**Hand-over note: hand flashlight for a housewares chain**

I visited the buyer of a housewares chain. They want a two-cell hand flashlight for a 1950s-style home range: bright metal, a broad head and a good grip. It lives in a kitchen drawer or by the back door. They expect 250,000 a year.

**What it must take**
- Two D cells (IEC R20): 32.3 to 34.2 mm across, 59.5 to 61.5 mm long, pip at least 1.5 mm high and up to 9.5 mm across, about 98 g each.
- The PR2 lamp they stock as a spare (2.38 V, 0.5 A): flange 13.5 mm, bulb up to 11.3 mm, filament 6.35 mm ahead of the flange. Nobody should have to focus it.

**What they ask**
- At most 210 mm long, 70 mm across at the widest, and 55 mm thick through the grip, controls included.
- At most 450 g with cells.
- Steady light that stays on by itself, and short signal flashes, both worked by the thumb of the holding hand with no more than 8 N.
- Switched off, it must not drain the cells.
- Cells and lamp changed by hand, without tools. The cells stay in while the lamp is changed.
- No flicker when shaken.
- After a 1 m fall onto a wooden floor it works again, with a new lamp at worst.
- It stands on its end on a surface sloping up to 5°.
- Indoor use and damp hands. No water rating is asked.

**Money and works**

Works cost should stay under €6 without cells. The maker is a brass pressing shop with its own plating line. Its moulds are plain two-part ones, without slides or unscrewing cores, and assembly is handwork at benches.

The designer's answer:

## What the cells and the thumb demand

The cell stack is 119 to 123 mm long and weighs 196 g. One spring has to take up those 4 mm and still hold the cells against shaking. In a 1 m fall the cells carry 0.196 × 9.81 × 1 = 1.9 J, and the lamp should not receive it.

The lamp has to come out at the front while the cells stay put, so the cells need their own stop.

## Where the current and the thrust go

| Question | Chosen | Alternative, and why it loses |
|---|---|---|
| Return path | The metal case, with one insulated strip to the lamp | Two insulated conductors: a second strip and set of terminals for a path the case already gives |
| Cell thrust | A stop bearing on a bead in the barrel | Cells pressing on the lamp: 24 N and the blow of a fall reach the lamp and its mounting, and removing the lamp frees the cells |
| Place of the controls | On the barrel's side | In the tail: it has to stand on that end |
| Steady and signal | A slide and a separate button | One slide with a signal position: each flash becomes a slide stroke instead of a 1 mm press |
| Closures | Threads rolled in the shells | Soldered threaded collars: four more pieces and joints, against the €6 aim |
| Case wall | 0.5 mm brass | 0.8 mm: the four shells grow from about 145 g to 232 g, and the flashlight to about 480 g |

## A barrel built outwards from the cell

A 34.2 mm cell gets a 34.6 mm bore in a PVC liner with a 0.4 mm wall. Between liner and barrel lies a 1.3 mm gap. It takes the fibre card (0.5 mm), the flat strip's rise in the curved bore (0.17), the strip (0.3) and a terminal head (0.3): 1.27 mm. That sets the barrel's bore at 38 mm. With the wall and 0.5 mm ribs, it is 40 mm over the ribs.

The 46 ribs give the grip. The front cell's shoulder lies on an ABS stop, which bears on the inward bead.

The tail spring has 1.2 mm wire, a 10.8 mm mean diameter and 7 active coils: 80,000 × 1.2⁴ / (8 × 10.8³ × 7) = 2.35 N/mm. It is compressed by 10.2 mm with the longest cells and 6.2 mm with the shortest, giving 24 N and 14.6 N. A front pip 2 mm taller takes off another 4.7 N, which leaves 9.9 N. The lamp's contact spring, then compressed by 3.86 mm, pushes back with 5.8 N, so 4.1 N holds the cells on their stop, about twice their weight.

## A lamp that needs no focusing

The reflector's focal length is 6 mm. The socket's seat lies 0.35 mm behind the parabola's vertex, so a filament 6.35 mm ahead of the flange sits in the focus. A nylon plug screws in from behind and clamps the flange.

A centre contact slides in the plug's floor. Its light spring, compressed by 1.86 mm at 1.49 N/mm, presses with 2.8 N on the cell's pip and the lamp's tip. The contact has 2 mm of travel left for taller pips.

Reflector and socket are live. An ABS ring holds them clear of the bezel and snaps behind its shoulder, so bezel, lens, reflector and lamp unscrew as one unit. The strip's sprung end simply rubs on the socket.

## Two ways to close one circuit

The strip ends in two insulated terminals under a pressed housing. The slide moves 6 mm between the ends of its slots. Its bronze contact crosses a 0.4 mm ridge, pressing with an estimated 2.4 N there. With 45° flanks and a friction coefficient of 0.25, the thumb needs 2.4 × 1.67 + 0.6 = 4.6 N.

The button moves 1 mm until its stem meets the second terminal. Its spring (1.35 N/mm, compressed by 1.6 and then 2.6 mm) gives 2.2 to 3.5 N.

## Making 250,000 from thin brass

| Pieces | Material | Process, and what it asks |
|---|---|---|
| Barrel | Brass, chrome plated | 39 × 0.5 mm tube, pierced; ribs, bead and thread rolled: shallow, round forms |
| Head, bezel, tail cap | Brass, chrome plated | Drawn cups, threads rolled: one wall thickness |
| Switch housing, slider | Brass, chrome plated | Blanked and pressed: sloping box walls, holes pierced after forming |
| Nameplate | Brass, lacquered | Blanked, curved, pierced |
| Reflector | Brass, silver over nickel | Drawn 0.4 mm sheet: flat floor and flange |
| Lamp socket | Brass, nickel plated | Turned from tube; a thin lip to stake |
| Centre contact | Brass, nickel plated | Cold headed |
| Moving contact, strip | Phosphor bronze; nickel, tin | Progressive die: generous bends |
| Button | Zinc, chrome plated | Die cast, parted at its collar |
| Reflector ring, cell stop | ABS | Moulded, one parting plane |
| Plug, detent pad, terminal bush | PA6 | Moulded; the plug's thread is chased afterwards, as the moulds have no moving cores |
| Liner | PVC | Cut from extruded tube |
| Strip insulator, gasket | Fibre card, EPDM | Steel-rule die |
| Springs | Spring steel, nickel plated | Coiled |

The brass shells are stress relieved after forming, against season cracking. Both threads are 0.75 mm deep with 0.15 mm of play a side, which also takes the plating.

Lens, lamp, cells and semi-tubular rivets are bought.

## From bare barrel to closed cap

1. Put the head on the barrel, flare the barrel's end inside it, solder, buff and plate.
2. Solder the terminals to the strip. Insert card and strip through the head, add pad and bush from outside, and roll the terminals over.
3. Join slider and contact through the housing, and add button and spring. Hook the housing under the head and rivet its rear. Rivet on the nameplate.
4. Cement the stop in the liner, and the liner in the barrel.
5. Stake the socket to the reflector. Stack reflector, lens and gasket in the ring and snap the bezel over. Put the centre contact through the plug, spread its shoulder and add its spring. Fit lamp and plug, and screw the unit in.
6. Press the tail spring on the cap's boss, load the cells and close.

## Held against the buyer's list

| Target | Verdict |
|---|---|
| 210 mm long, 70 mm across | Met: 189 and 62 mm |
| 55 mm through the grip | Met: 48.6 mm over the thumb hump |
| 450 g with cells | Met: 395 g |
| R20 cells | Met: 34.6 mm bore; the tail spring gives 9.9 to 24 N over the range of lengths and pips |
| PR2 lamp, no focusing | Met at nominal sizes; the spread in production is to be tested |
| Steady and signal, at most 8 N | Met by calculation, about 4.6 and 3.5 N; to be tested |
| No drain when off | Missed: with the slide off, something pressing on the button in a drawer still lights the lamp and drains the cells. Before release, the slide needs a middle position for flashing, and the button must be dead at off. The model still lacks both changes. Live parts are at least 0.5 mm from the case, with card filling the closest gap |
| Changes by hand, cells staying in | Met: two screw closures and a hand-turned plug |
| No flicker | To be tested with the shortest cells and a tall front pip, where the hold is weakest; if it flickers, the tail spring must be stronger |
| 1 m fall | To be tested; the cells' blow goes into the bead, over a flat only 0.3 mm wide |
| Stands on a 5° slope | Met: a 19 mm base radius under a centre of mass about 98 mm up tips at 11° |
| Indoor use, damp hands | Plated or lacquered outside; the case is not watertight |
| €6 works cost | Not costed; rolled threads, thin shells and single-plane moulds serve it |

Weak spots I accept:
- Both closures engage only about two turns.
- The ring's feet overlap the bezel's shoulder by 0.8 mm, but only 0.1 mm of that is flat. The snap needs a pull test.
- Wear of the detent pad's ridge weakens the click; 0.1 mm takes an estimated 0.2 N off the contact's pressure there.
- Liner and stop are cemented, and head and terminals soldered. That is bench labour.

design.py (build123d, millimetres) builds the pieces and their assembly, and ends with product, the parts list, where each made piece names the folder of its shop programs. Its other words: bodies: what moves as one, the first standing still; joins: how the copies of a body hold; joints: a tree, each at 0 in the pose drawn; holds_by: the pair that keeps a setting, or hand, or load; lifted: off the floor for this move; stops: copies that meet at the end of a range; springs: their two ends; order: each copy with the way it comes from, and how far; show: about six seconds of the product at work; set: formed after fitting; comes_out: pulls right out; bends: pressed aside as the other moves; yearly: how many are made in a year; spec: the ratings, loads, sizes and flows of such a product; turn: leaves its place by turning; lead: screwed in along its way.

FILE: design.py
"""Two-cell chrome flashlight with a slide switch and a signal button.

Round pieces lie about z. Switch pieces have x along the barrel, y across it and z outward from its axis.
"""
from math import atan2, ceil, cos, degrees, radians, sin, sqrt, tan

from build123d import *


# Case; its round threads are rolled in the sheet, and placed from the seam that they close
SHELL, NECK_R, STEP_R = 0.5, 20.1, 0.4  # STEP_R: inside the bends where a shell steps in or out
SOLDER_GAP, CEMENT_GAP = 0.05, 0.1
CAP_PITCH, BEZEL_PITCH = 2.3, 2
THREAD_DEEP, THREAD_PLAY, RUN_OUT = 0.75, 0.15, 1  # the play, a side, takes the plating and a shell's ovality

# Tail cap
CAP_H, FLARE_R, FLARE_FROM, FLARE_TO, CAP_EDGE_R, CAP_THREAD = 21, 22, 6.2, 11.9, 3, (-8.7, -3)  # its mouth seats on the first rib
BOSS_D, BOSS_H = 9.9, 3  # grips the tail spring's end coil

# Liner and cell stop
LINER_D, LINER_WALL = 35.4, 0.4  # guides the cells and covers strip and rivets
STOP_T, STOP_BORE, STOP_SPIGOT_L, STOP_WALL, STOP_PLAY = 1.8, 24, 2.5, 1.5, 0.1  # keeps the cells' thrust off lamp and strip
GATE_FLAT = 0.6  # on the stop's rim: it keeps the gate's vestige clear of the liner

# Barrel, from its tail end; its ribs are rolled, and show inside too
BARREL_AT, BARREL_D = 8.5, 40
RIBS, RIB_FROM, RIB_PITCH, RIB_H, RIB_ROOT_R = 46, 12.2, 2.55, 0.5, 0.6
CREST_R, ROOT_R, BORE_R, RIB_TO = BARREL_D / 2, BARREL_D / 2 - RIB_H, BARREL_D / 2 - RIB_H - SHELL, RIB_FROM + RIBS * RIB_PITCH
RIB_SLOPE = 2 * atan2(RIB_H, RIB_PITCH / 2)
FLANK_OUT, FLANK_ALONG = RIB_ROOT_R * (1 - cos(RIB_SLOPE)), RIB_ROOT_R * sin(RIB_SLOPE)  # where a root runs into its crest
TAIL_SEAM, TAIL_THREAD, TAIL_NECK_L = CAP_H - BARREL_AT, (-9.8, -2.2), 1.4  # the neck holds the liner and leads the cap on
TAIL_R, TAIL_NECK_R = NECK_R - SHELL - THREAD_PLAY - THREAD_DEEP, LINER_D / 2 + CEMENT_GAP + SHELL
BEAD_AT, BEAD_R, BEAD_W = RIB_TO + 3.6, 16.5, 1  # the cell stop bears on it
BARREL_L, LOCK_ANGLE = RIB_TO + 12, 17  # its end is flared in the head's neck
SWITCH_AT, PLATE_AT = RIB_FROM + 29 * RIB_PITCH, RIB_FROM + 11 * RIB_PITCH  # their rivets lie in the roots of ribs
WINDOW_W, WINDOW_L, WINDOW_AT = 7.2, 16, RIB_TO + 1.2  # lets the housing's hook under the head, and the strip past the bead

# Head, from its neck
HEAD_AT, HEAD_L, HEAD_R, HEAD_MOUTH_R, HEAD_THREAD = BARREL_AT + RIB_TO, 34.4, 30.5, 30.8, (-7.9, -2.9)
CONE_AT, CONE_ANGLE, CONE_BLEND_R, SHOULDER_R = 13.7, 40, 20, 4

# Bezel, from the shoulder that seats on the head's mouth
BEZEL_AT, BEZEL_L, SHOULDER_CORNER_R, FOLD_R, FRONT_R, FRONT_EDGE_R = HEAD_AT + HEAD_L, 16.6, 31.3, 0.2, 25.8, 2.5
SKIRT_R, SKIRT_THREAD, APERTURE_D = HEAD_R - SHELL - THREAD_PLAY - THREAD_DEEP, (-8.9, -1.6), 42

# Lens, and the reflector from the vertex of its parabola
LENS_D, LENS_T = 48, 2
GASKET_BORE, GASKET_T, GASKET_SQUEEZE = 44, 2, 0.4  # 45 Shore A; it cushions the lens, and the case is not watertight
MIRROR_T, FOCAL, MOUTH_R, FLOOR_R, MIRROR_BEND_R, MIRROR_HOLE = 0.4, 6, 20.5, 8.5, 0.8, 13
MIRROR_FLOOR, MIRROR_RIM = FLOOR_R**2 / (4 * FOCAL), MOUTH_R**2 / (4 * FOCAL)
LENS_AT = BEZEL_AT + BEZEL_L - SHELL - GASKET_T + GASKET_SQUEEZE - LENS_T
VERTEX_AT = LENS_AT - MIRROR_RIM

# Reflector ring, from its foot, which snaps behind the bezel's shoulder and keeps reflector, lens and gasket in the bezel
RING_WALL, RING_BARB, RING_TOP_R, RING_LEDGE_R, RING_RIM_H, RING_PLAY = 1.2, 0.8, 25.3, 22, 3.2, 0.3
RING_SLITS, SLIT_W, SLIT_L = 12, 2, 9.8
RING_AT, RING_FOOT_R = BEZEL_AT + SHELL, SKIRT_R - SHELL + RING_BARB
LEDGE = LENS_AT - MIRROR_T - RING_AT
DRAFT, DRAFT_STEP = 1, 0.05  # degrees on long walls, and the step on short ones

# Lamp PR2 with a P13.5s base, from the face of its flange
BULB_D, BULB_L, FLANGE_D, FLANGE_T, BASE_D, BASE_L, TIP_D, TIP_L, LIGHT_CENTRE = 11.3, 15.5, 13.5, 0.5, 9.3, 14.5, 4.4, 1.5, 6.35
SEAT_AT = VERTEX_AT + FOCAL - LIGHT_CENTRE  # the filament lies in the focus

# Lamp socket, from its seat; plug, from its rear face
SOCKET_D, SOCKET_L, SOCKET_BORE, THROAT_D, LEAD = 18, 8, 14, 11.7, 0.3  # centres and stops the P13.5s flange
LIP_D, LIP_SET_D, LIP_SET_H = 12.9, 14.2, 0.5
SOCKET_TOP = VERTEX_AT + MIRROR_FLOOR - MIRROR_T - SEAT_AT
LIP_L = MIRROR_T + LIP_SET_H * (LIP_SET_D**2 - THROAT_D**2) / (LIP_D**2 - THROAT_D**2)  # before it is staked
PLUG_D, PLUG_PITCH, PLUG_THREAD_L, PLUG_PLAY = 15, 1, 5.5, 0.2  # M15 x 1, undersize for the nylon to swell, chased after moulding
GRIP_D, GRIP_L, GRIP_RIBS, GRIP_RIB_R, NOSE_D, NOSE_L = 13.2, 14, 8, 0.7, 13, 2.5
PLUG_BORE, PLUG_FLOOR, PLUG_HOLE, PLUG_FILLET = 10, 1.5, 4, 0.8
PLUG_L = GRIP_L + PLUG_THREAD_L + NOSE_L
PLUG_AT = SEAT_AT - FLANGE_T - PLUG_L

# D cell, IEC R20, at its largest and with its lowest pip; the front one's shoulder lies on the cell stop
CELLS, CELL_D, CELL_L, PIP_D, PIP_H = 2, 34.2, 61.5, 9.5, 1.5
CELL_AT = BARREL_AT + BEAD_AT - STOP_T + PIP_H - CELLS * CELL_L

# Centre contact, from under its head; it slides in the plug's floor, and the lamp spring presses it on the pip
STUD_HEAD_D, STUD_HEAD_H, STUD_D, STUD_L, STUD_PILOT_D, STUD_PILOT_L = 7, 1.2, 3.8, 4.2, 3.2, 2
STUD_SET_D, STUD_SET_H = 4.8, 0.4  # its shoulder is spread to keep it in the plug
STUD_AT = CELL_AT + CELLS * CELL_L + STUD_HEAD_H
STUD_TRAVEL, LAMP_SPRING_AT = PLUG_AT - STUD_AT, STUD_AT + STUD_L + STUD_SET_H

# Switch housing; it and all in it are placed from its rivet
HOUSING_FROM, HOUSING_TO, HOUSING_W, HOUSING_CORNER_R = -3.2, 41.2, 17.6, 1.5
BOX_FROM, BOX_TO, BOX_W, BOX_CORNER_R, BOX_DRAFT, BEND_R = 4.3, 38.3, 12, 2, 10, 0.8  # at its top
SHEET, BOX_TOP = 0.5, 25.3  # the top is measured from the barrel's axis
HOOK_W, HOOK_TO = 6.4, 45.5  # the hook bears in the head's neck
CEILING, HOOK_R = BOX_TOP - SHEET, NECK_R - SHELL - SHEET

# Slider, from the middle of its face
SLIDER_AT, SLIDER_L, SLIDER_W, SLIDER_CORNER_R, HUMP_W, HUMP_EDGE_R = 13, 15, 10.8, 1, 8.6, 0.9
HUMP = [(-9, -0.6), (-4.2, 0.5, 6), (0, 3.5, 3.2), (4.2, 0.5, 6), (9, -0.6)]
TRAVEL, TAB_L, TAB_RELIEF, TAB_FOLD, TAB_BEND_R, SLOT_W = 6, 4, 0.5, 1.5, 0.4, 1
PLAY = 0.05  # set as the tabs are folded
SLIDER_FACE = BOX_TOP + PLAY + SHEET

# Signal button, from the top of its collar
BUTTON_AT, BUTTON_D, BUTTON_H, BUTTON_EDGE_R, BUTTON_HOLE = 12.5 * RIB_PITCH, 5.4, 2.4, 1.7, 5.8
LOBE_ANGLE, LOBE_R, LOBE_H, LOBE_EDGE_R = 30, 1.5, 1.3, 0.8  # its foot is drawn out toward the slider
COLLAR_D, COLLAR_T, STEM_D, STROKE = 7, 0.7, 5, 1

# Rivets, semi-tubular, as set: the case's are rolled over inside; the terminals' outside, on the nylon, their flat heads soldered to the strip
RIVET_HEAD_D, RIVET_HEAD_H = 3.6, 0.6
RIVET_D, RIVET_HOLE, RIVET_BORE, ROLL_D, ROLL_H, FLAT_HEAD_H = 2, 2.1, 1.4, 3, 0.4, 0.3

# Conductor strip, its insulation and the terminals
TERMINALS, TERMINAL_SEAT = (26, BUTTON_AT), 21.6  # steady and signal
FIBRE_T, FIBRE_W, FIBRE_FROM, FIBRE_TO = 0.5, 10, 20, 46
LEAF_T, LEAF_BEND_R, STRIP_W, STRIP_FROM, STRIP_KNEE, STRIP_LEAD_L, STRIP_LEAD_ANGLE = 0.3, 1, 5, 22, 48, 10, 45
BUSH_D, SLEEVE_D, SLEEVE_HOLE, SLEEVE_END = 4.9, 3.4, 3.5, 18.5
PAD_FROM, PAD_TO, PAD_W, RIDGE_FROM, RIDGE_TO, RIDGE_H, RIDGE_R = -8, 2.3, 5.5, -4.9, -2.2, 0.4, 0.2  # from the steady terminal
STRIP_FACE = sqrt((BORE_R - FIBRE_T) ** 2 - (STRIP_W / 2) ** 2) - LEAF_T
STRIP_TOUCH = SEAT_AT - SOCKET_L / 3 - BARREL_AT - SWITCH_AT
CASE_GRIP, TERMINAL_GRIP, TERMINAL_TOP = CREST_R + SHEET - BORE_R, TERMINAL_SEAT - STRIP_FACE, TERMINAL_SEAT + ROLL_H

# Moving contact, from its back under the slider's middle; tongue, web and rails bend together, and press with 1.6 N, or 2.4 N on the ridge
CONTACT_T, CONTACT_FROM, CONTACT_TO, CONTACT_W, CONTACT_CORNER_R, TAB_NOTCH_L, TAB_NOTCH_DEEP, TAB_NOTCH_R = 0.5, -7.4, 8, 9.2, 1, 4.4, 1.1, 0.4
WEB_TO, TONGUE_ROOT, TONGUE_W, TONGUE_GAP = -4.9, -4.8, 2.6, 1
WIPER_AT, WIPER_L, WIPER_H, WIPER_LEAD_L, WIPER_LEAD_ANGLE = 7.4, 1.8, 1, 1.8, 40  # a V that meets the ridge from either side

# Nameplate, as seen from the front
PLATE_W, PLATE_H, PLATE_END_H, PLATE_CORNER_R, PLATE_RIVET_ANGLES = 31.4, 13.5, 8.6, 3.6, (-41, 41)

# Coil springs: wire, outside, active coils, free length, fitted length
TAIL_SPRING = (1.2, 12, 7, 28, CELL_AT - SHELL)
LAMP_SPRING = (0.4, 3.9, 4, 7.3, SEAT_AT - BASE_L - LAMP_SPRING_AT)
BUTTON_SPRING = (0.5, 6.2, 2.5, 5.7, CEILING - COLLAR_T - CREST_R)

UP, DOWN, AHEAD = (Align.CENTER, Align.CENTER, Align.MIN), (Align.CENTER, Align.CENTER, Align.MAX), (Align.MIN, Align.CENTER)


def outline(corners):
    """A face through corners (x, y) or (x, y, radius)."""
    with BuildSketch() as face:
        Polygon(*[c[:2] for c in corners], align=None)
        for c in corners:
            if c[2:]:
                fillet(face.vertices().sort_by_distance((*c[:2], 0))[0], c[2])
    return face.sketch


def beside(line, t):
    """The other face of a sheet, t to the left of a line of corners."""
    ways = [atan2(b[1] - a[1], b[0] - a[0]) for a, b in zip(line, line[1:])]
    other = []
    for c, before, after in zip(line, ways[:1] + ways, ways + ways[-1:]):
        turn = atan2(sin(after - before), cos(after - before))
        way, shift = before + turn / 2, t / cos(turn / 2)
        other.append((c[0] - shift * sin(way), c[1] + shift * cos(way), *(r - t if turn > 0 else r + t for r in c[2:])))
    return other


def sheet(line, t):
    """The section of a sheet that lies to the left of a line of corners."""
    return outline(line + beside(line, t)[::-1])


def wiper(root, x, level, angle, length, t):
    """The end of a contact leaf: a bend at x whose curve comes down to level, then a lead-in at an angle."""
    y, radius, rise = level, LEAF_BEND_R + t, radians(angle)
    for _ in range(9):
        fall = atan2(root[1] - y, x - root[0])
        y = level + radius - radius * cos((rise - fall) / 2) / cos((rise + fall) / 2)
    return [(x, y, radius), (x + length * cos(rise), y + length * sin(rise))]


def radial(z, angle=0):
    """A plane on the barrel's axis that faces outward, turned by an angle from the switch's side."""
    return Plane((0, 0, z), x_dir=(0, 0, 1), z_dir=(sin(radians(angle)), -cos(radians(angle)), 0))


def revolved(section):
    with BuildPart() as piece:
        with BuildSketch(Plane.XZ):
            add(section)
        revolve(axis=Axis.Z)
    return piece.part


def tube(outside, inside, length):
    with BuildPart() as piece:
        Cylinder(outside / 2, length, align=UP)
        Hole(inside / 2)
    return piece.part


def rolled_thread(r, deep, pitch, start, end):
    """Shell of outer radius r with a right-hand thread rolled out of it (deep > 0) or into it: each section is a ring, off centre by half the depth."""
    steps, rings = ceil(8 * (end - start) / pitch), []
    for k in range(steps + 1):
        z = start + (end - start) * k / steps
        rise, turn = deep / 2 * sin(radians(90 * min(RUN_OUT, z - start, end - z) / RUN_OUT)) ** 2, radians(360 * z / pitch)
        centre = Plane((abs(rise) * cos(turn), abs(rise) * sin(turn), z))
        rings.append([Wire.make_circle(r + rise - t, centre) for t in (0, SHELL)])
    walls = [face for side in zip(*rings) for face in Shell.make_loft(side).faces()]
    return Solid(Shell(walls + [Face(outer, [inner]) for outer, inner in (rings[0], rings[-1])]))


def lock(z):
    """The radius of the barrel's flare, which is tangent to the curve of the head's neck."""
    angle, curve_at = radians(LOCK_ANGLE), RIB_TO + CONE_AT - CONE_BLEND_R * tan(radians(90 - CONE_ANGLE) / 2)
    return NECK_R + CONE_BLEND_R - (CONE_BLEND_R + SHELL + SOLDER_GAP) / cos(angle) + (z - curve_at) * tan(angle)


CASE_RIVETS = [(SWITCH_AT, 0), *((PLATE_AT, angle) for angle in PLATE_RIVET_ANGLES)]
TAIL_FROM, TAIL_TO, BEAD_TO = *(TAIL_SEAM + z for z in TAIL_THREAD), BEAD_AT + SHELL + BEAD_W + ROOT_R - BEAD_R
BARREL_LINES = [[(TAIL_NECK_R, 0), (TAIL_NECK_R, TAIL_NECK_L, STEP_R), (TAIL_R, TAIL_FROM - STEP_R, STEP_R + SHELL), (TAIL_R, TAIL_FROM)],
                [(TAIL_R, TAIL_TO), (TAIL_R, TAIL_TO + STEP_R, STEP_R), (ROOT_R, RIB_FROM - SHELL, STEP_R + SHELL), (ROOT_R, RIB_FROM)],
                [(ROOT_R, RIB_TO), (ROOT_R, BEAD_AT + SHELL, 1.2), (BEAD_R, BEAD_AT + SHELL, STEP_R), (BEAD_R, BEAD_AT + SHELL + BEAD_W, 1),
                 (lock(BEAD_TO), BEAD_TO, 1.5), (lock(BARREL_L), BARREL_L)]]


def pierce_barrel(gather=0):
    """The holes and the window; in the plain tube the window is longer by what the bead gathers."""
    with BuildSketch(*[radial(*place) for place in CASE_RIVETS]) as rivets:
        Circle(RIVET_HOLE / 2)
    with BuildSketch(*[radial(SWITCH_AT + x) for x in TERMINALS]) as terminals:
        Circle(SLEEVE_HOLE / 2)
    with BuildSketch(radial(WINDOW_AT + gather / 2)) as window:
        SlotOverall(WINDOW_L + gather, WINDOW_W)
    return [extrude(face, BARREL_D, mode=Mode.PRIVATE) for holes in (rivets, terminals, window) for face in holes.sketch.faces()]


def make_barrel():
    with BuildLine() as rib:
        flank = ROOT_R + FLANK_OUT
        RadiusArc((ROOT_R, 0), (flank, FLANK_ALONG), RIB_ROOT_R)
        ThreePointArc((flank, FLANK_ALONG), (CREST_R, RIB_PITCH / 2), (flank, RIB_PITCH - FLANK_ALONG))
        RadiusArc((flank, RIB_PITCH - FLANK_ALONG), (ROOT_R, RIB_PITCH), RIB_ROOT_R)
    with BuildPart() as barrel:
        with BuildSketch(Plane.XZ):
            with BuildLine():
                add([Pos(-t, RIB_FROM + k * RIB_PITCH) * edge for t in (0, SHELL) for k in range(RIBS) for edge in rib.edges()])
                for z in (RIB_FROM, RIB_TO):
                    Line((ROOT_R, z), (BORE_R, z))
            make_face()
            add([sheet(line, SHELL) for line in BARREL_LINES])
        revolve(axis=Axis.Z)
        add(pierce_barrel(), mode=Mode.SUBTRACT)
        add(Pos(0, 0, TAIL_SEAM) * rolled_thread(TAIL_R, THREAD_DEEP, CAP_PITCH, *TAIL_THREAD))
    return barrel.part


def make_liner():
    return tube(LINER_D, LINER_D - 2 * LINER_WALL, BEAD_AT)


STOP_R, STOP_SPIGOT_R = LINER_D / 2 - LINER_WALL - CEMENT_GAP, BEAD_R - SHELL - STOP_PLAY


def make_cell_stop():
    inside = STOP_SPIGOT_R - STOP_WALL
    with BuildPart() as stop:
        add(revolved(outline([(STOP_BORE / 2, -STOP_T), (STOP_R, -STOP_T, LINER_WALL), (STOP_R, 0), (STOP_SPIGOT_R, 0, STEP_R + SHELL),
                              (STOP_SPIGOT_R - DRAFT_STEP, STOP_SPIGOT_L, STOP_WALL / 2), (inside + DRAFT_STEP, STOP_SPIGOT_L), (inside, 0, STOP_WALL / 2), (STOP_BORE / 2 + DRAFT_STEP, 0)])))
        split(bisect_by=Plane.YZ.offset(STOP_R - GATE_FLAT), keep=Keep.BOTTOM)
    return stop.part


CAP_FLOOR = [(0, BOSS_H), (BOSS_D / 2 - SHELL, BOSS_H, SHELL), (BOSS_D / 2 - SHELL, 0, 1.5 * SHELL)]


def make_tail_cap():
    start, end = (CAP_H + z for z in CAP_THREAD)
    with BuildPart() as cap:
        with BuildSketch(Plane.XZ):
            add(sheet([*CAP_FLOOR, (FLARE_R, 0, CAP_EDGE_R), (FLARE_R, FLARE_FROM, 6), (NECK_R, FLARE_TO, 2), (NECK_R, start)], SHELL))
            add(sheet([(NECK_R, end), (NECK_R, CAP_H)], SHELL))
        revolve(axis=Axis.Z)
        add(Pos(0, 0, CAP_H) * rolled_thread(NECK_R, -THREAD_DEEP, CAP_PITCH, *CAP_THREAD))
    return cap.part


HEAD_LINE = [(NECK_R, 0), (NECK_R, CONE_AT, CONE_BLEND_R), (HEAD_R, CONE_AT + (HEAD_R - NECK_R) * tan(radians(CONE_ANGLE)), SHOULDER_R)]


def make_head():
    start, end = (HEAD_L + z for z in HEAD_THREAD)
    with BuildPart() as head:
        with BuildSketch(Plane.XZ):
            add(sheet([*HEAD_LINE, (HEAD_R, start)], SHELL))
            add(sheet([(HEAD_R, end), (HEAD_R, end + STEP_R, STEP_R), (HEAD_MOUTH_R, end + RUN_OUT, STEP_R + SHELL), (HEAD_MOUTH_R, HEAD_L)], SHELL))
        revolve(axis=Axis.Z)
        add(Pos(0, 0, HEAD_L) * rolled_thread(HEAD_R, -THREAD_DEEP, BEZEL_PITCH, *HEAD_THREAD))
    return head.part


BEZEL_FRONT = [(FRONT_R, BEZEL_L, FRONT_EDGE_R), (APERTURE_D / 2, BEZEL_L)]


def make_bezel():
    with BuildPart() as bezel:
        add(revolved(sheet([(SKIRT_R, SKIRT_THREAD[1]), (SKIRT_R, 0, FOLD_R), (SHOULDER_CORNER_R, 0, FOLD_R + SHELL), *BEZEL_FRONT], SHELL)))
        add(rolled_thread(SKIRT_R, THREAD_DEEP, BEZEL_PITCH, *SKIRT_THREAD))
    return bezel.part


def make_lens():
    with BuildPart() as lens:
        Cylinder(LENS_D / 2, LENS_T, align=UP)
    return lens.part


def make_lens_gasket():
    return tube(LENS_D, GASKET_BORE, GASKET_T)


def make_reflector(hole=MIRROR_HOLE, outside=LENS_D):
    """A floor, a parabola and a flange."""
    tangents = ((FLOOR_R + MOUTH_R) / 2, FLOOR_R * MOUTH_R / (4 * FOCAL))
    front = [(hole / 2, MIRROR_FLOOR), (FLOOR_R, MIRROR_FLOOR, MIRROR_BEND_R), tangents, (MOUTH_R, MIRROR_RIM, MIRROR_BEND_R + MIRROR_T), (outside / 2, MIRROR_RIM)]
    back = beside(front, -MIRROR_T)
    with BuildPart() as reflector:
        with BuildSketch(Plane.XZ) as section:
            with BuildLine():
                Polyline(front[1][:2], front[0], back[0], back[1][:2])
                Polyline(front[3][:2], front[4], back[4], back[3][:2])
                for face in (front, back):
                    Bezier(*[c[:2] for c in face[1:4]])
            make_face()
            for x, y, r in front[1::2] + back[1::2]:
                fillet(section.vertices().sort_by_distance((x, y, 0))[0], r)
        revolve(axis=Axis.Z)
    return reflector.part


RING_OUTSIDE = [(RING_FOOT_R, 0), (RING_FOOT_R - DRAFT_STEP, RING_WALL), (RING_TOP_R, LEDGE + RING_RIM_H)]

def make_reflector_ring():
    recess, under = LENS_D / 2 + RING_PLAY, LEDGE - RING_WALL
    with BuildPart() as ring:
        add(revolved(outline([*RING_OUTSIDE, (recess + DRAFT_STEP, LEDGE + RING_RIM_H), (recess, LEDGE, RING_PLAY), (RING_LEDGE_R, LEDGE),
                              (RING_LEDGE_R + DRAFT_STEP, under), (RING_TOP_R, under, RING_WALL / 2), (RING_FOOT_R - RING_WALL, 0)])))
        with BuildSketch(*[Plane.YZ.rotated((0, 0, (k + 0.5) * 360 / RING_SLITS)) for k in range(RING_SLITS)]):
            add(outline([(-SLIT_W / 2, 0), (SLIT_W / 2, 0), (SLIT_W / 3, SLIT_L, SLIT_W / 4), (-SLIT_W / 3, SLIT_L, SLIT_W / 4)]))
        extrude(amount=LENS_D, mode=Mode.SUBTRACT)
    return ring.part


def make_lamp_socket(staked=True):
    with BuildPart() as socket:
        with Locations((0, 0, SOCKET_TOP)):
            Cylinder(SOCKET_D / 2, SOCKET_L + SOCKET_TOP, align=DOWN)
            Cylinder(LIP_D / 2, MIRROR_T if staked else LIP_L, align=UP)
        chamfer(socket.edges().group_by(Axis.Z)[0], LEAD)
        if staked:
            with Locations((0, 0, SOCKET_TOP + MIRROR_T)):
                Cylinder(LIP_SET_D / 2, LIP_SET_H, align=UP)
            fillet(socket.edges().group_by(Axis.Z)[-1], LEAD)
        Hole(THROAT_D / 2)
        with Locations(Plane((0, 0, -SOCKET_L), z_dir=(0, 0, -1))):
            CounterBoreHole(SOCKET_BORE / 2, PLUG_D / 2, PLUG_THREAD_L, SOCKET_L)  # M15 x 1
    return socket.part


def make_lamp_plug():
    grip, r, nose, top = GRIP_D / 2, PLUG_D / 2, NOSE_D / 2, GRIP_L + PLUG_THREAD_L
    taper = tan(radians(DRAFT))
    with BuildPart() as plug:
        add(revolved(outline([(PLUG_HOLE / 2, 0), (grip - GRIP_L * taper, 0), (grip, GRIP_L, PLUG_FILLET / 2), (r, GRIP_L), (r, top - (r - nose)), (nose, top, PLUG_FILLET),
                              (nose - DRAFT_STEP, PLUG_L), (PLUG_BORE / 2, PLUG_L), (PLUG_BORE / 2 - (PLUG_L - PLUG_FLOOR) * taper, PLUG_FLOOR, PLUG_FILLET), (PLUG_HOLE / 2, PLUG_FLOOR)])))
        with BuildSketch(Plane.XY.offset(GRIP_L)):
            with PolarLocations(grip, GRIP_RIBS):
                Circle(GRIP_RIB_R)
        extrude(amount=-GRIP_L, taper=DRAFT)
    return plug.part


STUD_HEAD = [(0, -STUD_HEAD_H), (STUD_HEAD_D / 2, -STUD_HEAD_H, 0.5), (STUD_HEAD_D / 2, 0, 0.2), (STUD_D / 2, 0)]
STUD_SET = [(STUD_D / 2, STUD_L), (STUD_SET_D / 2, STUD_L), (STUD_SET_D / 2, STUD_L + STUD_SET_H, 0.2), (STUD_PILOT_D / 2, STUD_L + STUD_SET_H)]
STUD_PILOT = [(STUD_PILOT_D / 2, STUD_L + STUD_PILOT_L, 0.4), (0, STUD_L + STUD_PILOT_L)]
STEM_END = TERMINAL_TOP + STROKE - CEILING
BUTTON_LINE = [(0, STEM_END), (STEM_D / 2, STEM_END, 0.3), (STEM_D / 2, -COLLAR_T), (COLLAR_D / 2, -COLLAR_T, 0.2), (COLLAR_D / 2, 0),
               (BUTTON_D / 2, 0), (BUTTON_D / 2, SHEET + BUTTON_H, BUTTON_EDGE_R), (0, SHEET + BUTTON_H)]


def make_centre_contact(shoulder=STUD_SET):
    return revolved(outline(STUD_HEAD + shoulder + STUD_PILOT))


def lobe(d):
    """The corners of the point that makes a drop of a circle round the button."""
    r, angle = d / 2, radians(LOBE_ANGLE)
    return [(-r * sin(angle), r * cos(angle)), (-r / sin(angle), 0, LOBE_R + r - BUTTON_D / 2), (-r * sin(angle), -r * cos(angle))]


def make_button():
    with BuildPart() as button:
        with BuildSketch():
            Circle(BUTTON_D / 2)
            add(outline(lobe(BUTTON_D)))
        extrude(amount=SHEET + LOBE_H)
        fillet(button.edges().group_by(Axis.Z)[-1], LOBE_EDGE_R)
        add(revolved(outline(BUTTON_LINE)))
    return button.part


def make_spring(wire, outside, coils, free, fitted):
    return tube(outside, outside - 2 * wire, fitted)


def make_lamp():
    with BuildPart() as lamp:
        Cylinder(FLANGE_D / 2, FLANGE_T, align=DOWN)
        Cylinder(BASE_D / 2, BASE_L - TIP_L, align=DOWN)
        Cylinder(TIP_D / 2, BASE_L, align=DOWN)
        add(revolved(outline([(0, 0), (BASE_D / 2, 0), (BULB_D / 2, 4, 8), (BULB_D / 2, BULB_L, 5.5), (0, BULB_L)])))
    return lamp.part


def make_cell():
    with BuildPart() as cell:
        Cylinder(CELL_D / 2, CELL_L - PIP_H, align=UP)
        fillet(cell.edges().filter_by(GeomType.CIRCLE), 1)
        Cylinder(PIP_D / 2, CELL_L, align=UP)
    return cell.part


ROLLED_END = [(0, ROLL_H), (RIVET_BORE / 2, 0), (RIVET_BORE / 2, -ROLL_H), ((ROLL_D - ROLL_H) / 2, -ROLL_H), (ROLL_D / 2, 0)]
FLAT_HEAD = [(0, -FLAT_HEAD_H), (RIVET_HEAD_D / 2, -FLAT_HEAD_H), (RIVET_HEAD_D / 2, 0)]


def make_case_rivet():
    rim = (RIVET_HEAD_D / 2, RIVET_HEAD_H / 4)
    with BuildPart() as rivet:
        with BuildSketch(Plane.XZ):
            with BuildLine():
                Polyline((0, RIVET_HEAD_H), *[(r, z - CASE_GRIP) for r, z in ROLLED_END], (RIVET_D / 2, -CASE_GRIP), (RIVET_D / 2, 0), (rim[0], 0), rim)
                TangentArc((0, RIVET_HEAD_H), rim, tangent=(1, 0))
            make_face()
        revolve(axis=Axis.Z)
    return rivet.part


def make_terminal_rivet():
    """Its rolled end is the face that wiper and button meet."""
    head, end = [(r, z - TERMINAL_GRIP) for r, z in FLAT_HEAD], [(r, -z) for r, z in ROLLED_END[::-1]]
    return revolved(outline([*head, (RIVET_D / 2, -TERMINAL_GRIP), (RIVET_D / 2, 0), *end]))


SADDLE = [(HOUSING_FROM - 5, CREST_R), (HOUSING_TO, CREST_R, SHEET), (HOUSING_TO + CREST_R - HOOK_R, HOOK_R, BEND_R), (HOOK_TO + 5, HOOK_R)]
SLOTS = [(SLIDER_AT + TRAVEL / 2, side * (HUMP_W - SHEET) / 2) for side in (-1, 1)]


def housing_form(t):
    """All that lies under the housing's inner face (t = 0) or its outer face (t = SHEET)."""
    inset, line = SHEET - t, beside(SADDLE, t)
    with BuildPart() as form:
        with BuildSketch(Plane.XY.offset(CEILING + t)):
            with Locations((BOX_FROM + inset, 0)):
                RectangleRounded(BOX_TO - BOX_FROM - 2 * inset, BOX_W - 2 * inset, BOX_CORNER_R - inset, align=AHEAD)
        extrude(amount=-CREST_R / 2, taper=-BOX_DRAFT)
        fillet(form.edges().group_by(Axis.Z)[-1], BEND_R + t)
        with BuildSketch():
            add(outline([(line[0][0], 0), *line, (line[-1][0], 0)]))
        revolve(axis=Axis.X)
        fillet(form.edges(Select.NEW).filter_by_position(Axis.Z, HOOK_R, BOX_TOP).filter_by_position(Axis.X, 0, HOUSING_TO - SHEET), BEND_R + inset)
    return form.part


def make_switch_housing():
    with BuildPart() as housing:
        add(housing_form(SHEET))
        add(housing_form(0), mode=Mode.SUBTRACT)
        with BuildSketch() as plan:
            with Locations((HOUSING_FROM, 0)):
                RectangleRounded(HOUSING_TO - HOUSING_FROM, HOUSING_W, HOUSING_CORNER_R, align=AHEAD)
                RectangleRounded(HOOK_TO - HOUSING_FROM, HOOK_W, HOUSING_CORNER_R, align=AHEAD)
            fillet(plan.vertices().sort_by_distance((HOUSING_TO, 0, 0))[:2], SHEET)
            Circle(RIVET_HOLE / 2, mode=Mode.SUBTRACT)
            with Locations((BUTTON_AT, 0)):
                Circle(BUTTON_HOLE / 2, mode=Mode.SUBTRACT)
                add(outline(lobe(BUTTON_HOLE)), mode=Mode.SUBTRACT)
            with Locations(*SLOTS):  # their ends stop the slider
                Rectangle(TAB_L + TRAVEL, SLOT_W, mode=Mode.SUBTRACT)
        extrude(amount=BOX_TOP, mode=Mode.INTERSECT)
    return housing.part


TAB_Y, FOLD_AT = HUMP_W / 2 - SHEET, CEILING - CONTACT_T - SLIDER_FACE
TAB_LINE = [(TAB_Y, -SHEET), (TAB_Y, FOLD_AT, TAB_BEND_R), (TAB_Y - TAB_FOLD, FOLD_AT)]


def hump_form(t):
    """All that lies t under the thumb hump's face."""
    line = beside(HUMP, -t)
    with BuildPart() as hump:
        with BuildSketch(Plane.XZ):
            add(outline([(line[0][0], -5), *line, (line[-1][0], -5)]))
        extrude(amount=HUMP_W / 2 - t, both=True)
        fillet([e for e in hump.edges() if e.center().Z > -2 and abs(e.center().Y) > 1], HUMP_EDGE_R - t)
    return hump.part


def make_slider(tab=TAB_LINE):
    with BuildPart() as slider:
        with BuildSketch():
            RectangleRounded(SLIDER_L, SLIDER_W, SLIDER_CORNER_R)
            Rectangle(TAB_L + 2 * TAB_RELIEF, SLIDER_W, mode=Mode.SUBTRACT)
        extrude(amount=-SHEET)
        add(hump_form(0))
        split(bisect_by=Plane.XY.offset(-SHEET))
        Box(SLIDER_L, SLIDER_W, SLIDER_W, mode=Mode.INTERSECT)
        add(hump_form(SHEET), mode=Mode.SUBTRACT)
        with BuildSketch(Plane.YZ):
            add(sheet(tab, SHEET))
            mirror(about=Plane.YZ)
        extrude(amount=TAB_L / 2, both=True)
    return slider.part


ROOT, KNEE = (TONGUE_ROOT, -CONTACT_T, LEAF_BEND_R), (STRIP_KNEE, STRIP_FACE, LEAF_BEND_R)
DIP = (WIPER_AT - WIPER_L, TERMINAL_TOP - CEILING + WIPER_H, LEAF_BEND_R)
TONGUE = [(CONTACT_FROM, -CONTACT_T), ROOT, DIP, *wiper(DIP, WIPER_AT, TERMINAL_TOP - CEILING, WIPER_LEAD_ANGLE, WIPER_LEAD_L, CONTACT_T)]
STRIP_LINE = [(STRIP_FROM, STRIP_FACE), KNEE, *wiper(KNEE, STRIP_TOUCH, SOCKET_D / 2, STRIP_LEAD_ANGLE, STRIP_LEAD_L, LEAF_T)]
TONGUE_FREE, STRIP_FREE = 3.8, 11  # degrees by which they are bent further than they sit


def make_moving_contact():
    with BuildPart() as contact:
        with BuildSketch():
            with Locations((CONTACT_FROM, 0)):
                RectangleRounded(CONTACT_TO - CONTACT_FROM, CONTACT_W, CONTACT_CORNER_R, align=AHEAD)
            with Locations((WEB_TO, 0)):
                Rectangle(SLIDER_L, TONGUE_W + 2 * TONGUE_GAP, align=AHEAD, mode=Mode.SUBTRACT)
                with GridLocations(0, TONGUE_W + TONGUE_GAP, 1, 2):  # round ends for the slots beside the tongue
                    Circle(TONGUE_GAP / 2, mode=Mode.SUBTRACT)
            with GridLocations(0, CONTACT_W, 1, 2):  # notches for the slider's tabs
                RectangleRounded(TAB_NOTCH_L, 2 * TAB_NOTCH_DEEP, TAB_NOTCH_R, mode=Mode.SUBTRACT)
        extrude(amount=-CONTACT_T)
        with BuildSketch(Plane.XZ):
            add(sheet(TONGUE, CONTACT_T))
        extrude(amount=TONGUE_W / 2, both=True)
    return contact.part


def make_conductor_strip():
    with BuildPart() as strip:
        with BuildSketch(Plane.XZ):
            add(sheet(STRIP_LINE, LEAF_T))
        extrude(amount=STRIP_W / 2, both=True)
        with Locations(*[(x, 0, STRIP_FACE) for x in TERMINALS]):
            Hole(RIVET_HOLE / 2)
    return strip.part


FIBRE_ARC = degrees(FIBRE_W / (BORE_R - FIBRE_T / 2))


def make_strip_insulator():
    with BuildPart() as insulator:
        with BuildSketch(Plane.XZ.rotated((-FIBRE_ARC / 2, 0, 0))):
            with Locations((FIBRE_FROM, BORE_R - FIBRE_T / 2)):
                Rectangle(FIBRE_TO - FIBRE_FROM, FIBRE_T, align=AHEAD)
        revolve(axis=Axis.X, revolution_arc=FIBRE_ARC)
        with Locations(*[(x, 0, BORE_R) for x in TERMINALS]):
            Hole(SLEEVE_HOLE / 2)
    return insulator.part


def add_sleeve():
    """Seats a pad on the ribs, and leads its terminal through the barrel."""
    Cylinder(CREST_R, BARREL_D, rotation=(0, 90, 0), mode=Mode.SUBTRACT)
    with Locations((0, 0, SLEEVE_END)):
        Cylinder(SLEEVE_D / 2, TERMINAL_SEAT - SLEEVE_END, align=UP)
        Hole(RIVET_HOLE / 2)


def make_terminal_bush():
    with BuildPart() as bush:
        with Locations((0, 0, TERMINAL_SEAT)):
            Cylinder(BUSH_D / 2, TERMINAL_SEAT - BORE_R, align=DOWN)
        add_sleeve()
    return bush.part


def make_detent_pad():
    """The wiper rests behind the ridge when off, and ahead of it, on the terminal, when on."""
    crest = TERMINAL_TOP + RIDGE_H
    with BuildPart() as pad:
        with BuildSketch(Plane.XZ):
            add(outline([(PAD_FROM, BORE_R), (PAD_TO, BORE_R), (PAD_TO, TERMINAL_SEAT), (RIDGE_TO, TERMINAL_SEAT), (RIDGE_TO, TERMINAL_TOP),
                         (RIDGE_TO - RIDGE_H, crest, RIDGE_R), (RIDGE_FROM + RIDGE_H, crest, RIDGE_R), (RIDGE_FROM, TERMINAL_TOP), (PAD_FROM, TERMINAL_TOP)]))
        extrude(amount=PAD_W / 2, both=True)
        add_sleeve()
    return pad.part


PLATE_HOLES = [Plane.XY.rotated((angle, 0, 0)) for angle in PLATE_RIVET_ANGLES]


def make_nameplate():
    x, y = PLATE_END_H / 2, PLATE_W / 2
    with BuildPart() as plate:
        with BuildSketch(Plane.YZ):
            Circle(CREST_R + SHEET)
            Circle(CREST_R, mode=Mode.SUBTRACT)
        extrude(amount=PLATE_H, both=True)
        with BuildSketch() as face:
            with BuildLine():
                for side in (-1, 1):
                    ThreePointArc((side * x, -y), (side * PLATE_H / 2, 0), (side * x, y))
                    Line((-x, side * y), (x, side * y))
            make_face()
            fillet(face.vertices(), PLATE_CORNER_R)
        extrude(amount=BARREL_D, mode=Mode.INTERSECT)
        with BuildSketch(*PLATE_HOLES):
            Circle(RIVET_HOLE / 2)
        extrude(amount=BARREL_D, mode=Mode.SUBTRACT)
    return plate.part


def on_barrel(z, r=0, angle=0):
    return radial(BARREL_AT + z, angle).offset(r).location


def in_switch(x=0, r=0):
    return on_barrel(SWITCH_AT + x, r)


if __name__ == "__main__":
    cell, case_rivet, terminal = make_cell(), make_case_rivet(), make_terminal_rivet()
    assembly = Compound(children=[
        Pos(0, 0, BARREL_AT) * make_barrel(),  # Barrel-1
        Pos(0, 0, HEAD_AT) * make_head(),  # Head-1
        Pos(0, 0, BEZEL_AT) * make_bezel(),  # Bezel-1
        Location() * make_tail_cap(),  # Tail cap-1
        Pos(0, 0, SHELL) * make_spring(*TAIL_SPRING),  # Tail spring-1
        Pos(0, 0, BARREL_AT) * make_liner(),  # Liner-1
        Pos(0, 0, BARREL_AT + BEAD_AT) * make_cell_stop(),  # Cell stop-1
        *[Pos(0, 0, CELL_AT + k * CELL_L) * cell for k in range(CELLS)],  # Cell
        Pos(0, 0, RING_AT) * make_reflector_ring(),  # Reflector ring-1
        Pos(0, 0, VERTEX_AT) * make_reflector(),  # Reflector-1
        Pos(0, 0, SEAT_AT) * make_lamp_socket(),  # Lamp socket-1
        Pos(0, 0, SEAT_AT) * make_lamp(),  # Lamp-1
        Pos(0, 0, PLUG_AT) * make_lamp_plug(),  # Lamp plug-1
        Pos(0, 0, STUD_AT) * make_centre_contact(),  # Centre contact-1
        Pos(0, 0, LAMP_SPRING_AT) * make_spring(*LAMP_SPRING),  # Lamp spring-1
        Pos(0, 0, LENS_AT) * make_lens(),  # Lens-1
        Pos(0, 0, LENS_AT + LENS_T) * make_lens_gasket(),  # Lens gasket-1
        in_switch() * make_strip_insulator(),  # Strip insulator-1
        in_switch() * make_conductor_strip(),  # Conductor strip-1
        in_switch(TERMINALS[0]) * make_detent_pad(),  # Detent pad-1
        in_switch(TERMINALS[1]) * make_terminal_bush(),  # Terminal bush-1
        *[in_switch(x, TERMINAL_SEAT) * terminal for x in TERMINALS],  # Terminal rivet
        in_switch() * make_switch_housing(),  # Switch housing-1
        in_switch(SLIDER_AT, SLIDER_FACE) * make_slider(),  # Slider-1
        in_switch(SLIDER_AT, CEILING) * make_moving_contact(),  # Moving contact-1
        in_switch(BUTTON_AT, CEILING) * make_button(),  # Button-1
        in_switch(BUTTON_AT, CREST_R) * make_spring(*BUTTON_SPRING),  # Button spring-1
        on_barrel(PLATE_AT) * make_nameplate(),  # Nameplate-1
        *[on_barrel(z, CREST_R + SHEET, angle) * case_rivet for z, angle in CASE_RIVETS],  # Case rivet
    ])


def made(name, material, finish, **more):
    return {name: {"folder": name.lower().replace(" ", "_"), "material": material, "finish": finish, **more}}


def thread(male, d, pitch, start, end):
    return [{"male": male, "d": d, "pitch": pitch, "from": [0, 0, start], "to": [0, 0, end]}]


def put(*copies, way, travel):
    return {"put": list(copies), "from": way, "travel": travel}


def point(x, r):
    return list(in_switch(x, r).position)


BRASS, BRONZE, WIRE = "brass C260", "phosphor bronze", "spring steel"
FRONT, REAR, OUTSIDE, INSIDE = [0, 0, 1], [0, 0, -1], [0, -1, 0], [0, 1, 0]
UNSCREW = 3 * 360
product = {
    "name": "Two-cell flashlight",
    "yearly": 250000,

    "pieces": {
        **made("Barrel", BRASS, "chrome", set=True),
        **made("Head", BRASS, "chrome"),
        **made("Bezel", BRASS, "chrome"),
        **made("Tail cap", BRASS, "chrome"),
        **made("Switch housing", BRASS, "chrome"),
        **made("Slider", BRASS, "chrome", set=True),
        **made("Button", "zinc", "chrome"),
        **made("Nameplate", BRASS, "brass"),
        **made("Reflector", BRASS, "silver"),
        **made("Lamp socket", BRASS, "nickel", set=True, threads=thread(False, PLUG_D, PLUG_PITCH, -SOCKET_L, PLUG_THREAD_L - SOCKET_L)),
        **made("Centre contact", BRASS, "nickel", set=True),
        **made("Moving contact", BRONZE, "nickel", flexible=True),
        **made("Conductor strip", BRONZE, "tin", flexible=True),
        **made("Lamp plug", "PA6", "black plastic", threads=thread(True, PLUG_D, PLUG_PITCH, GRIP_L + PLUG_THREAD_L, GRIP_L)),
        **made("Reflector ring", "ABS", "black plastic"),
        **made("Cell stop", "ABS", "black plastic"),
        **made("Liner", "PVC", "black plastic"),
        **made("Detent pad", "PA6", "black plastic"),
        **made("Terminal bush", "PA6", "black plastic"),
        **made("Strip insulator", "card", "#8a3b2a plastic"),
        **made("Lens gasket", "rubber EPDM", "black rubber"),
        **made("Tail spring", WIRE, "nickel"),
        **made("Lamp spring", WIRE, "nickel"),
        **made("Button spring", WIRE, "nickel"),
        "Lens": {"bought": "glass disc 48 x 2, edge ground", "material": "glass", "finish": "clear", "grams": 9},
        "Lamp": {"bought": "flashlight bulb PR2, P13.5s, 2.38 V 0.5 A 1.2 W", "material": "glass", "finish": "clear", "grams": 2},  # its base and tip are metal
        "Cell": {"bought": "D cell R20, zinc-carbon, 1.5 V", "material": "steel", "finish": "dark blue paint", "grams": 98},  # its side has an insulating sleeve
        "Case rivet": {"bought": "semi-tubular rivet 2 x 2.5, oval head, brass, nickel plated", "material": "brass", "finish": "nickel", "grams": 0.09, "set": True},
        "Terminal rivet": {"bought": "semi-tubular rivet 2 x 4.5, thin flat head, brass, tin plated", "material": "brass", "finish": "tin", "grams": 0.14, "set": True},
    },
    "bodies": {"case": ["Barrel-1"], "slider": ["Slider-1", "Moving contact-1"], "button": ["Button-1"], "cap": ["Tail cap-1", "Tail spring-1"],
               "bezel": ["Bezel-1", "Lens gasket-1", "Lens-1", "Reflector-1", "Reflector ring-1", "Lamp socket-1", "Lamp-1", "Lamp plug-1"],
               "contact": ["Centre contact-1", "Lamp spring-1"]},
    "joins": [
        ["Head-1", "Barrel-1", "solder"],  # locked between the last rib and the barrel's flare, and soft soldered before plating
        ["Tail spring-1", "Tail cap-1", "press"],
        ["Cell stop-1", "Liner-1", "glue"],
        ["Liner-1", "Barrel-1", "glue"],  # it only keeps the liner from sliding out with the cells
        ["Reflector ring-1", "Bezel-1", "snap"],
        ["Lamp socket-1", "Reflector-1", "stake"],
        ["Lamp spring-1", "Centre contact-1", "press"],
        ["Slider-1", "Moving contact-1", "stake"],  # its tabs are folded under the contact
        *[[f"Case rivet-{k}", "Barrel-1", "stake"] for k in (1, 2, 3)],
        *[[f"Terminal rivet-{k}", "Conductor strip-1", "solder"] for k in (1, 2)],
        ["Terminal rivet-1", "Detent pad-1", "stake"],
        ["Terminal rivet-2", "Terminal bush-1", "stake"],
    ],
    "joints": [
        {"name": "tail", "type": "screw", "on": "case", "moves": "cap", "at": [0, 0, CAP_H], "axis": REAR, "pitch": CAP_PITCH, "range": [0, UNSCREW], "comes_out": True, "lifted": True},
        {"name": "front", "type": "screw", "on": "case", "moves": "bezel", "at": [0, 0, BEZEL_AT], "axis": FRONT, "pitch": BEZEL_PITCH, "range": [0, UNSCREW], "comes_out": True},
        {"name": "pip", "type": "slide", "on": "bezel", "moves": "contact", "at": [0, 0, PLUG_AT], "axis": FRONT, "range": [0, STUD_TRAVEL]},
        {"name": "slide", "type": "slide", "on": "case", "moves": "slider", "at": point(SLIDER_AT, BOX_TOP), "axis": FRONT, "range": [0, TRAVEL],
         "holds_by": ["Moving contact-1", "Detent pad-1"]},
        {"name": "signal", "type": "slide", "on": "case", "moves": "button", "at": point(BUTTON_AT, BOX_TOP), "axis": INSIDE, "range": [0, STROKE]},
    ],
    "stops": [
        {"joint": "tail", "at": 0, "between": ["Tail cap-1", "Barrel-1"]},
        {"joint": "front", "at": 0, "between": ["Bezel-1", "Head-1"]},
        {"joint": "pip", "at": 0, "between": ["Centre contact-1", "Cell-2"]},
        {"joint": "pip", "at": STUD_TRAVEL, "between": ["Centre contact-1", "Lamp plug-1"]},
        *[{"joint": "slide", "at": end, "between": ["Slider-1", "Switch housing-1"]} for end in (0, TRAVEL)],
        {"joint": "signal", "at": 0, "between": ["Button-1", "Switch housing-1"]},
        {"joint": "signal", "at": STROKE, "between": ["Button-1", "Terminal rivet-2"]},
    ],
    "bends": [["Moving contact-1", "Detent pad-1"], ["Moving contact-1", "Terminal rivet-1"], ["Conductor strip-1", "Lamp socket-1"]],
    "springs": [{"copy": "Button spring-1", "from": ["case", point(BUTTON_AT, CREST_R)], "to": ["button", point(BUTTON_AT, CEILING - COLLAR_T)]},
                {"copy": "Lamp spring-1", "from": ["contact", [0, 0, LAMP_SPRING_AT]], "to": ["bezel", [0, 0, SEAT_AT - BASE_L]]}],
    "order": [
        {"put": ["Head-1"]},
        put("Barrel-1", way=REAR, travel=20),
        {"group": "strip", "steps": [{"put": ["Conductor strip-1"]}, put("Terminal rivet-1", "Terminal rivet-2", way=INSIDE, travel=8)]},
        *[{"put": [copy], "path": [[0, 7, 0], [0, 0, 70]]} for copy in ("Strip insulator-1", "@strip")],
        put("Detent pad-1", "Terminal bush-1", way=OUTSIDE, travel=15),
        {"group": "switch", "steps": [{"put": ["Switch housing-1"]}, put("Moving contact-1", way=INSIDE, travel=12), put("Slider-1", way=OUTSIDE, travel=8),
                                      put("Button-1", way=INSIDE, travel=12), put("Button spring-1", way=INSIDE, travel=12)]},
        {"put": ["@switch"], "turn": {"at": [0, -HOOK_R - SHEET, HEAD_AT], "axis": [1, 0, 0], "angle": -20}, "path": [[0, -1, -3], [0, -20, 0]]},
        put("Nameplate-1", way=OUTSIDE, travel=15),
        *[put(f"Case rivet-{k}", way=list(radial(*place).z_dir), travel=10) for k, place in enumerate(CASE_RIVETS, 1)],
        {"group": "liner", "steps": [{"put": ["Liner-1"]}, put("Cell stop-1", way=FRONT, travel=5)]},
        put("@liner", way=REAR, travel=145),
        {"group": "plug", "steps": [{"put": ["Lamp plug-1"]}, put("Centre contact-1", way=REAR, travel=8), put("Lamp spring-1", way=FRONT, travel=25)]},
        {"group": "mirror", "steps": [{"put": ["Reflector-1"]}, put("Lamp socket-1", way=REAR, travel=8)]},
        {"group": "optic", "steps": [{"put": ["Reflector ring-1"]}, put("@mirror", way=FRONT, travel=35), put("Lens-1", way=FRONT, travel=10), put("Lens gasket-1", way=FRONT, travel=10),
                                     put("Bezel-1", way=FRONT, travel=30), put("Lamp-1", way=REAR, travel=30), put("@plug", way=REAR, travel=20)]},
        {"put": ["@optic"], "path": [[0, 0, 3 * BEZEL_PITCH], [0, 0, 30]], "lead": BEZEL_PITCH, "at": [0, 0, BEZEL_AT]},
        put("Cell-2", way=REAR, travel=135),
        put("Cell-1", way=REAR, travel=75),
        {"group": "tail", "steps": [{"put": ["Tail cap-1"]}, put("Tail spring-1", way=FRONT, travel=25)]},
        {**put("@tail", way=REAR, travel=15), "lead": CAP_PITCH, "at": [0, 0, CAP_H]},
    ],
    "show": [
        {"move": {"signal": STROKE}, "seconds": 0.4}, {"light": True, "seconds": 0.7}, {"light": False, "seconds": 0.1}, {"move": {"signal": 0}, "seconds": 0.4},
        {"move": {"slide": TRAVEL}, "seconds": 1}, {"light": True, "seconds": 2.4}, {"light": False, "seconds": 0.1}, {"move": {"slide": 0}, "seconds": 1},
    ],
    "spec": {"size": [62, 62, BEZEL_AT + BEZEL_L], "grams": 395, "volts": 3, "watts": 1.2},
}
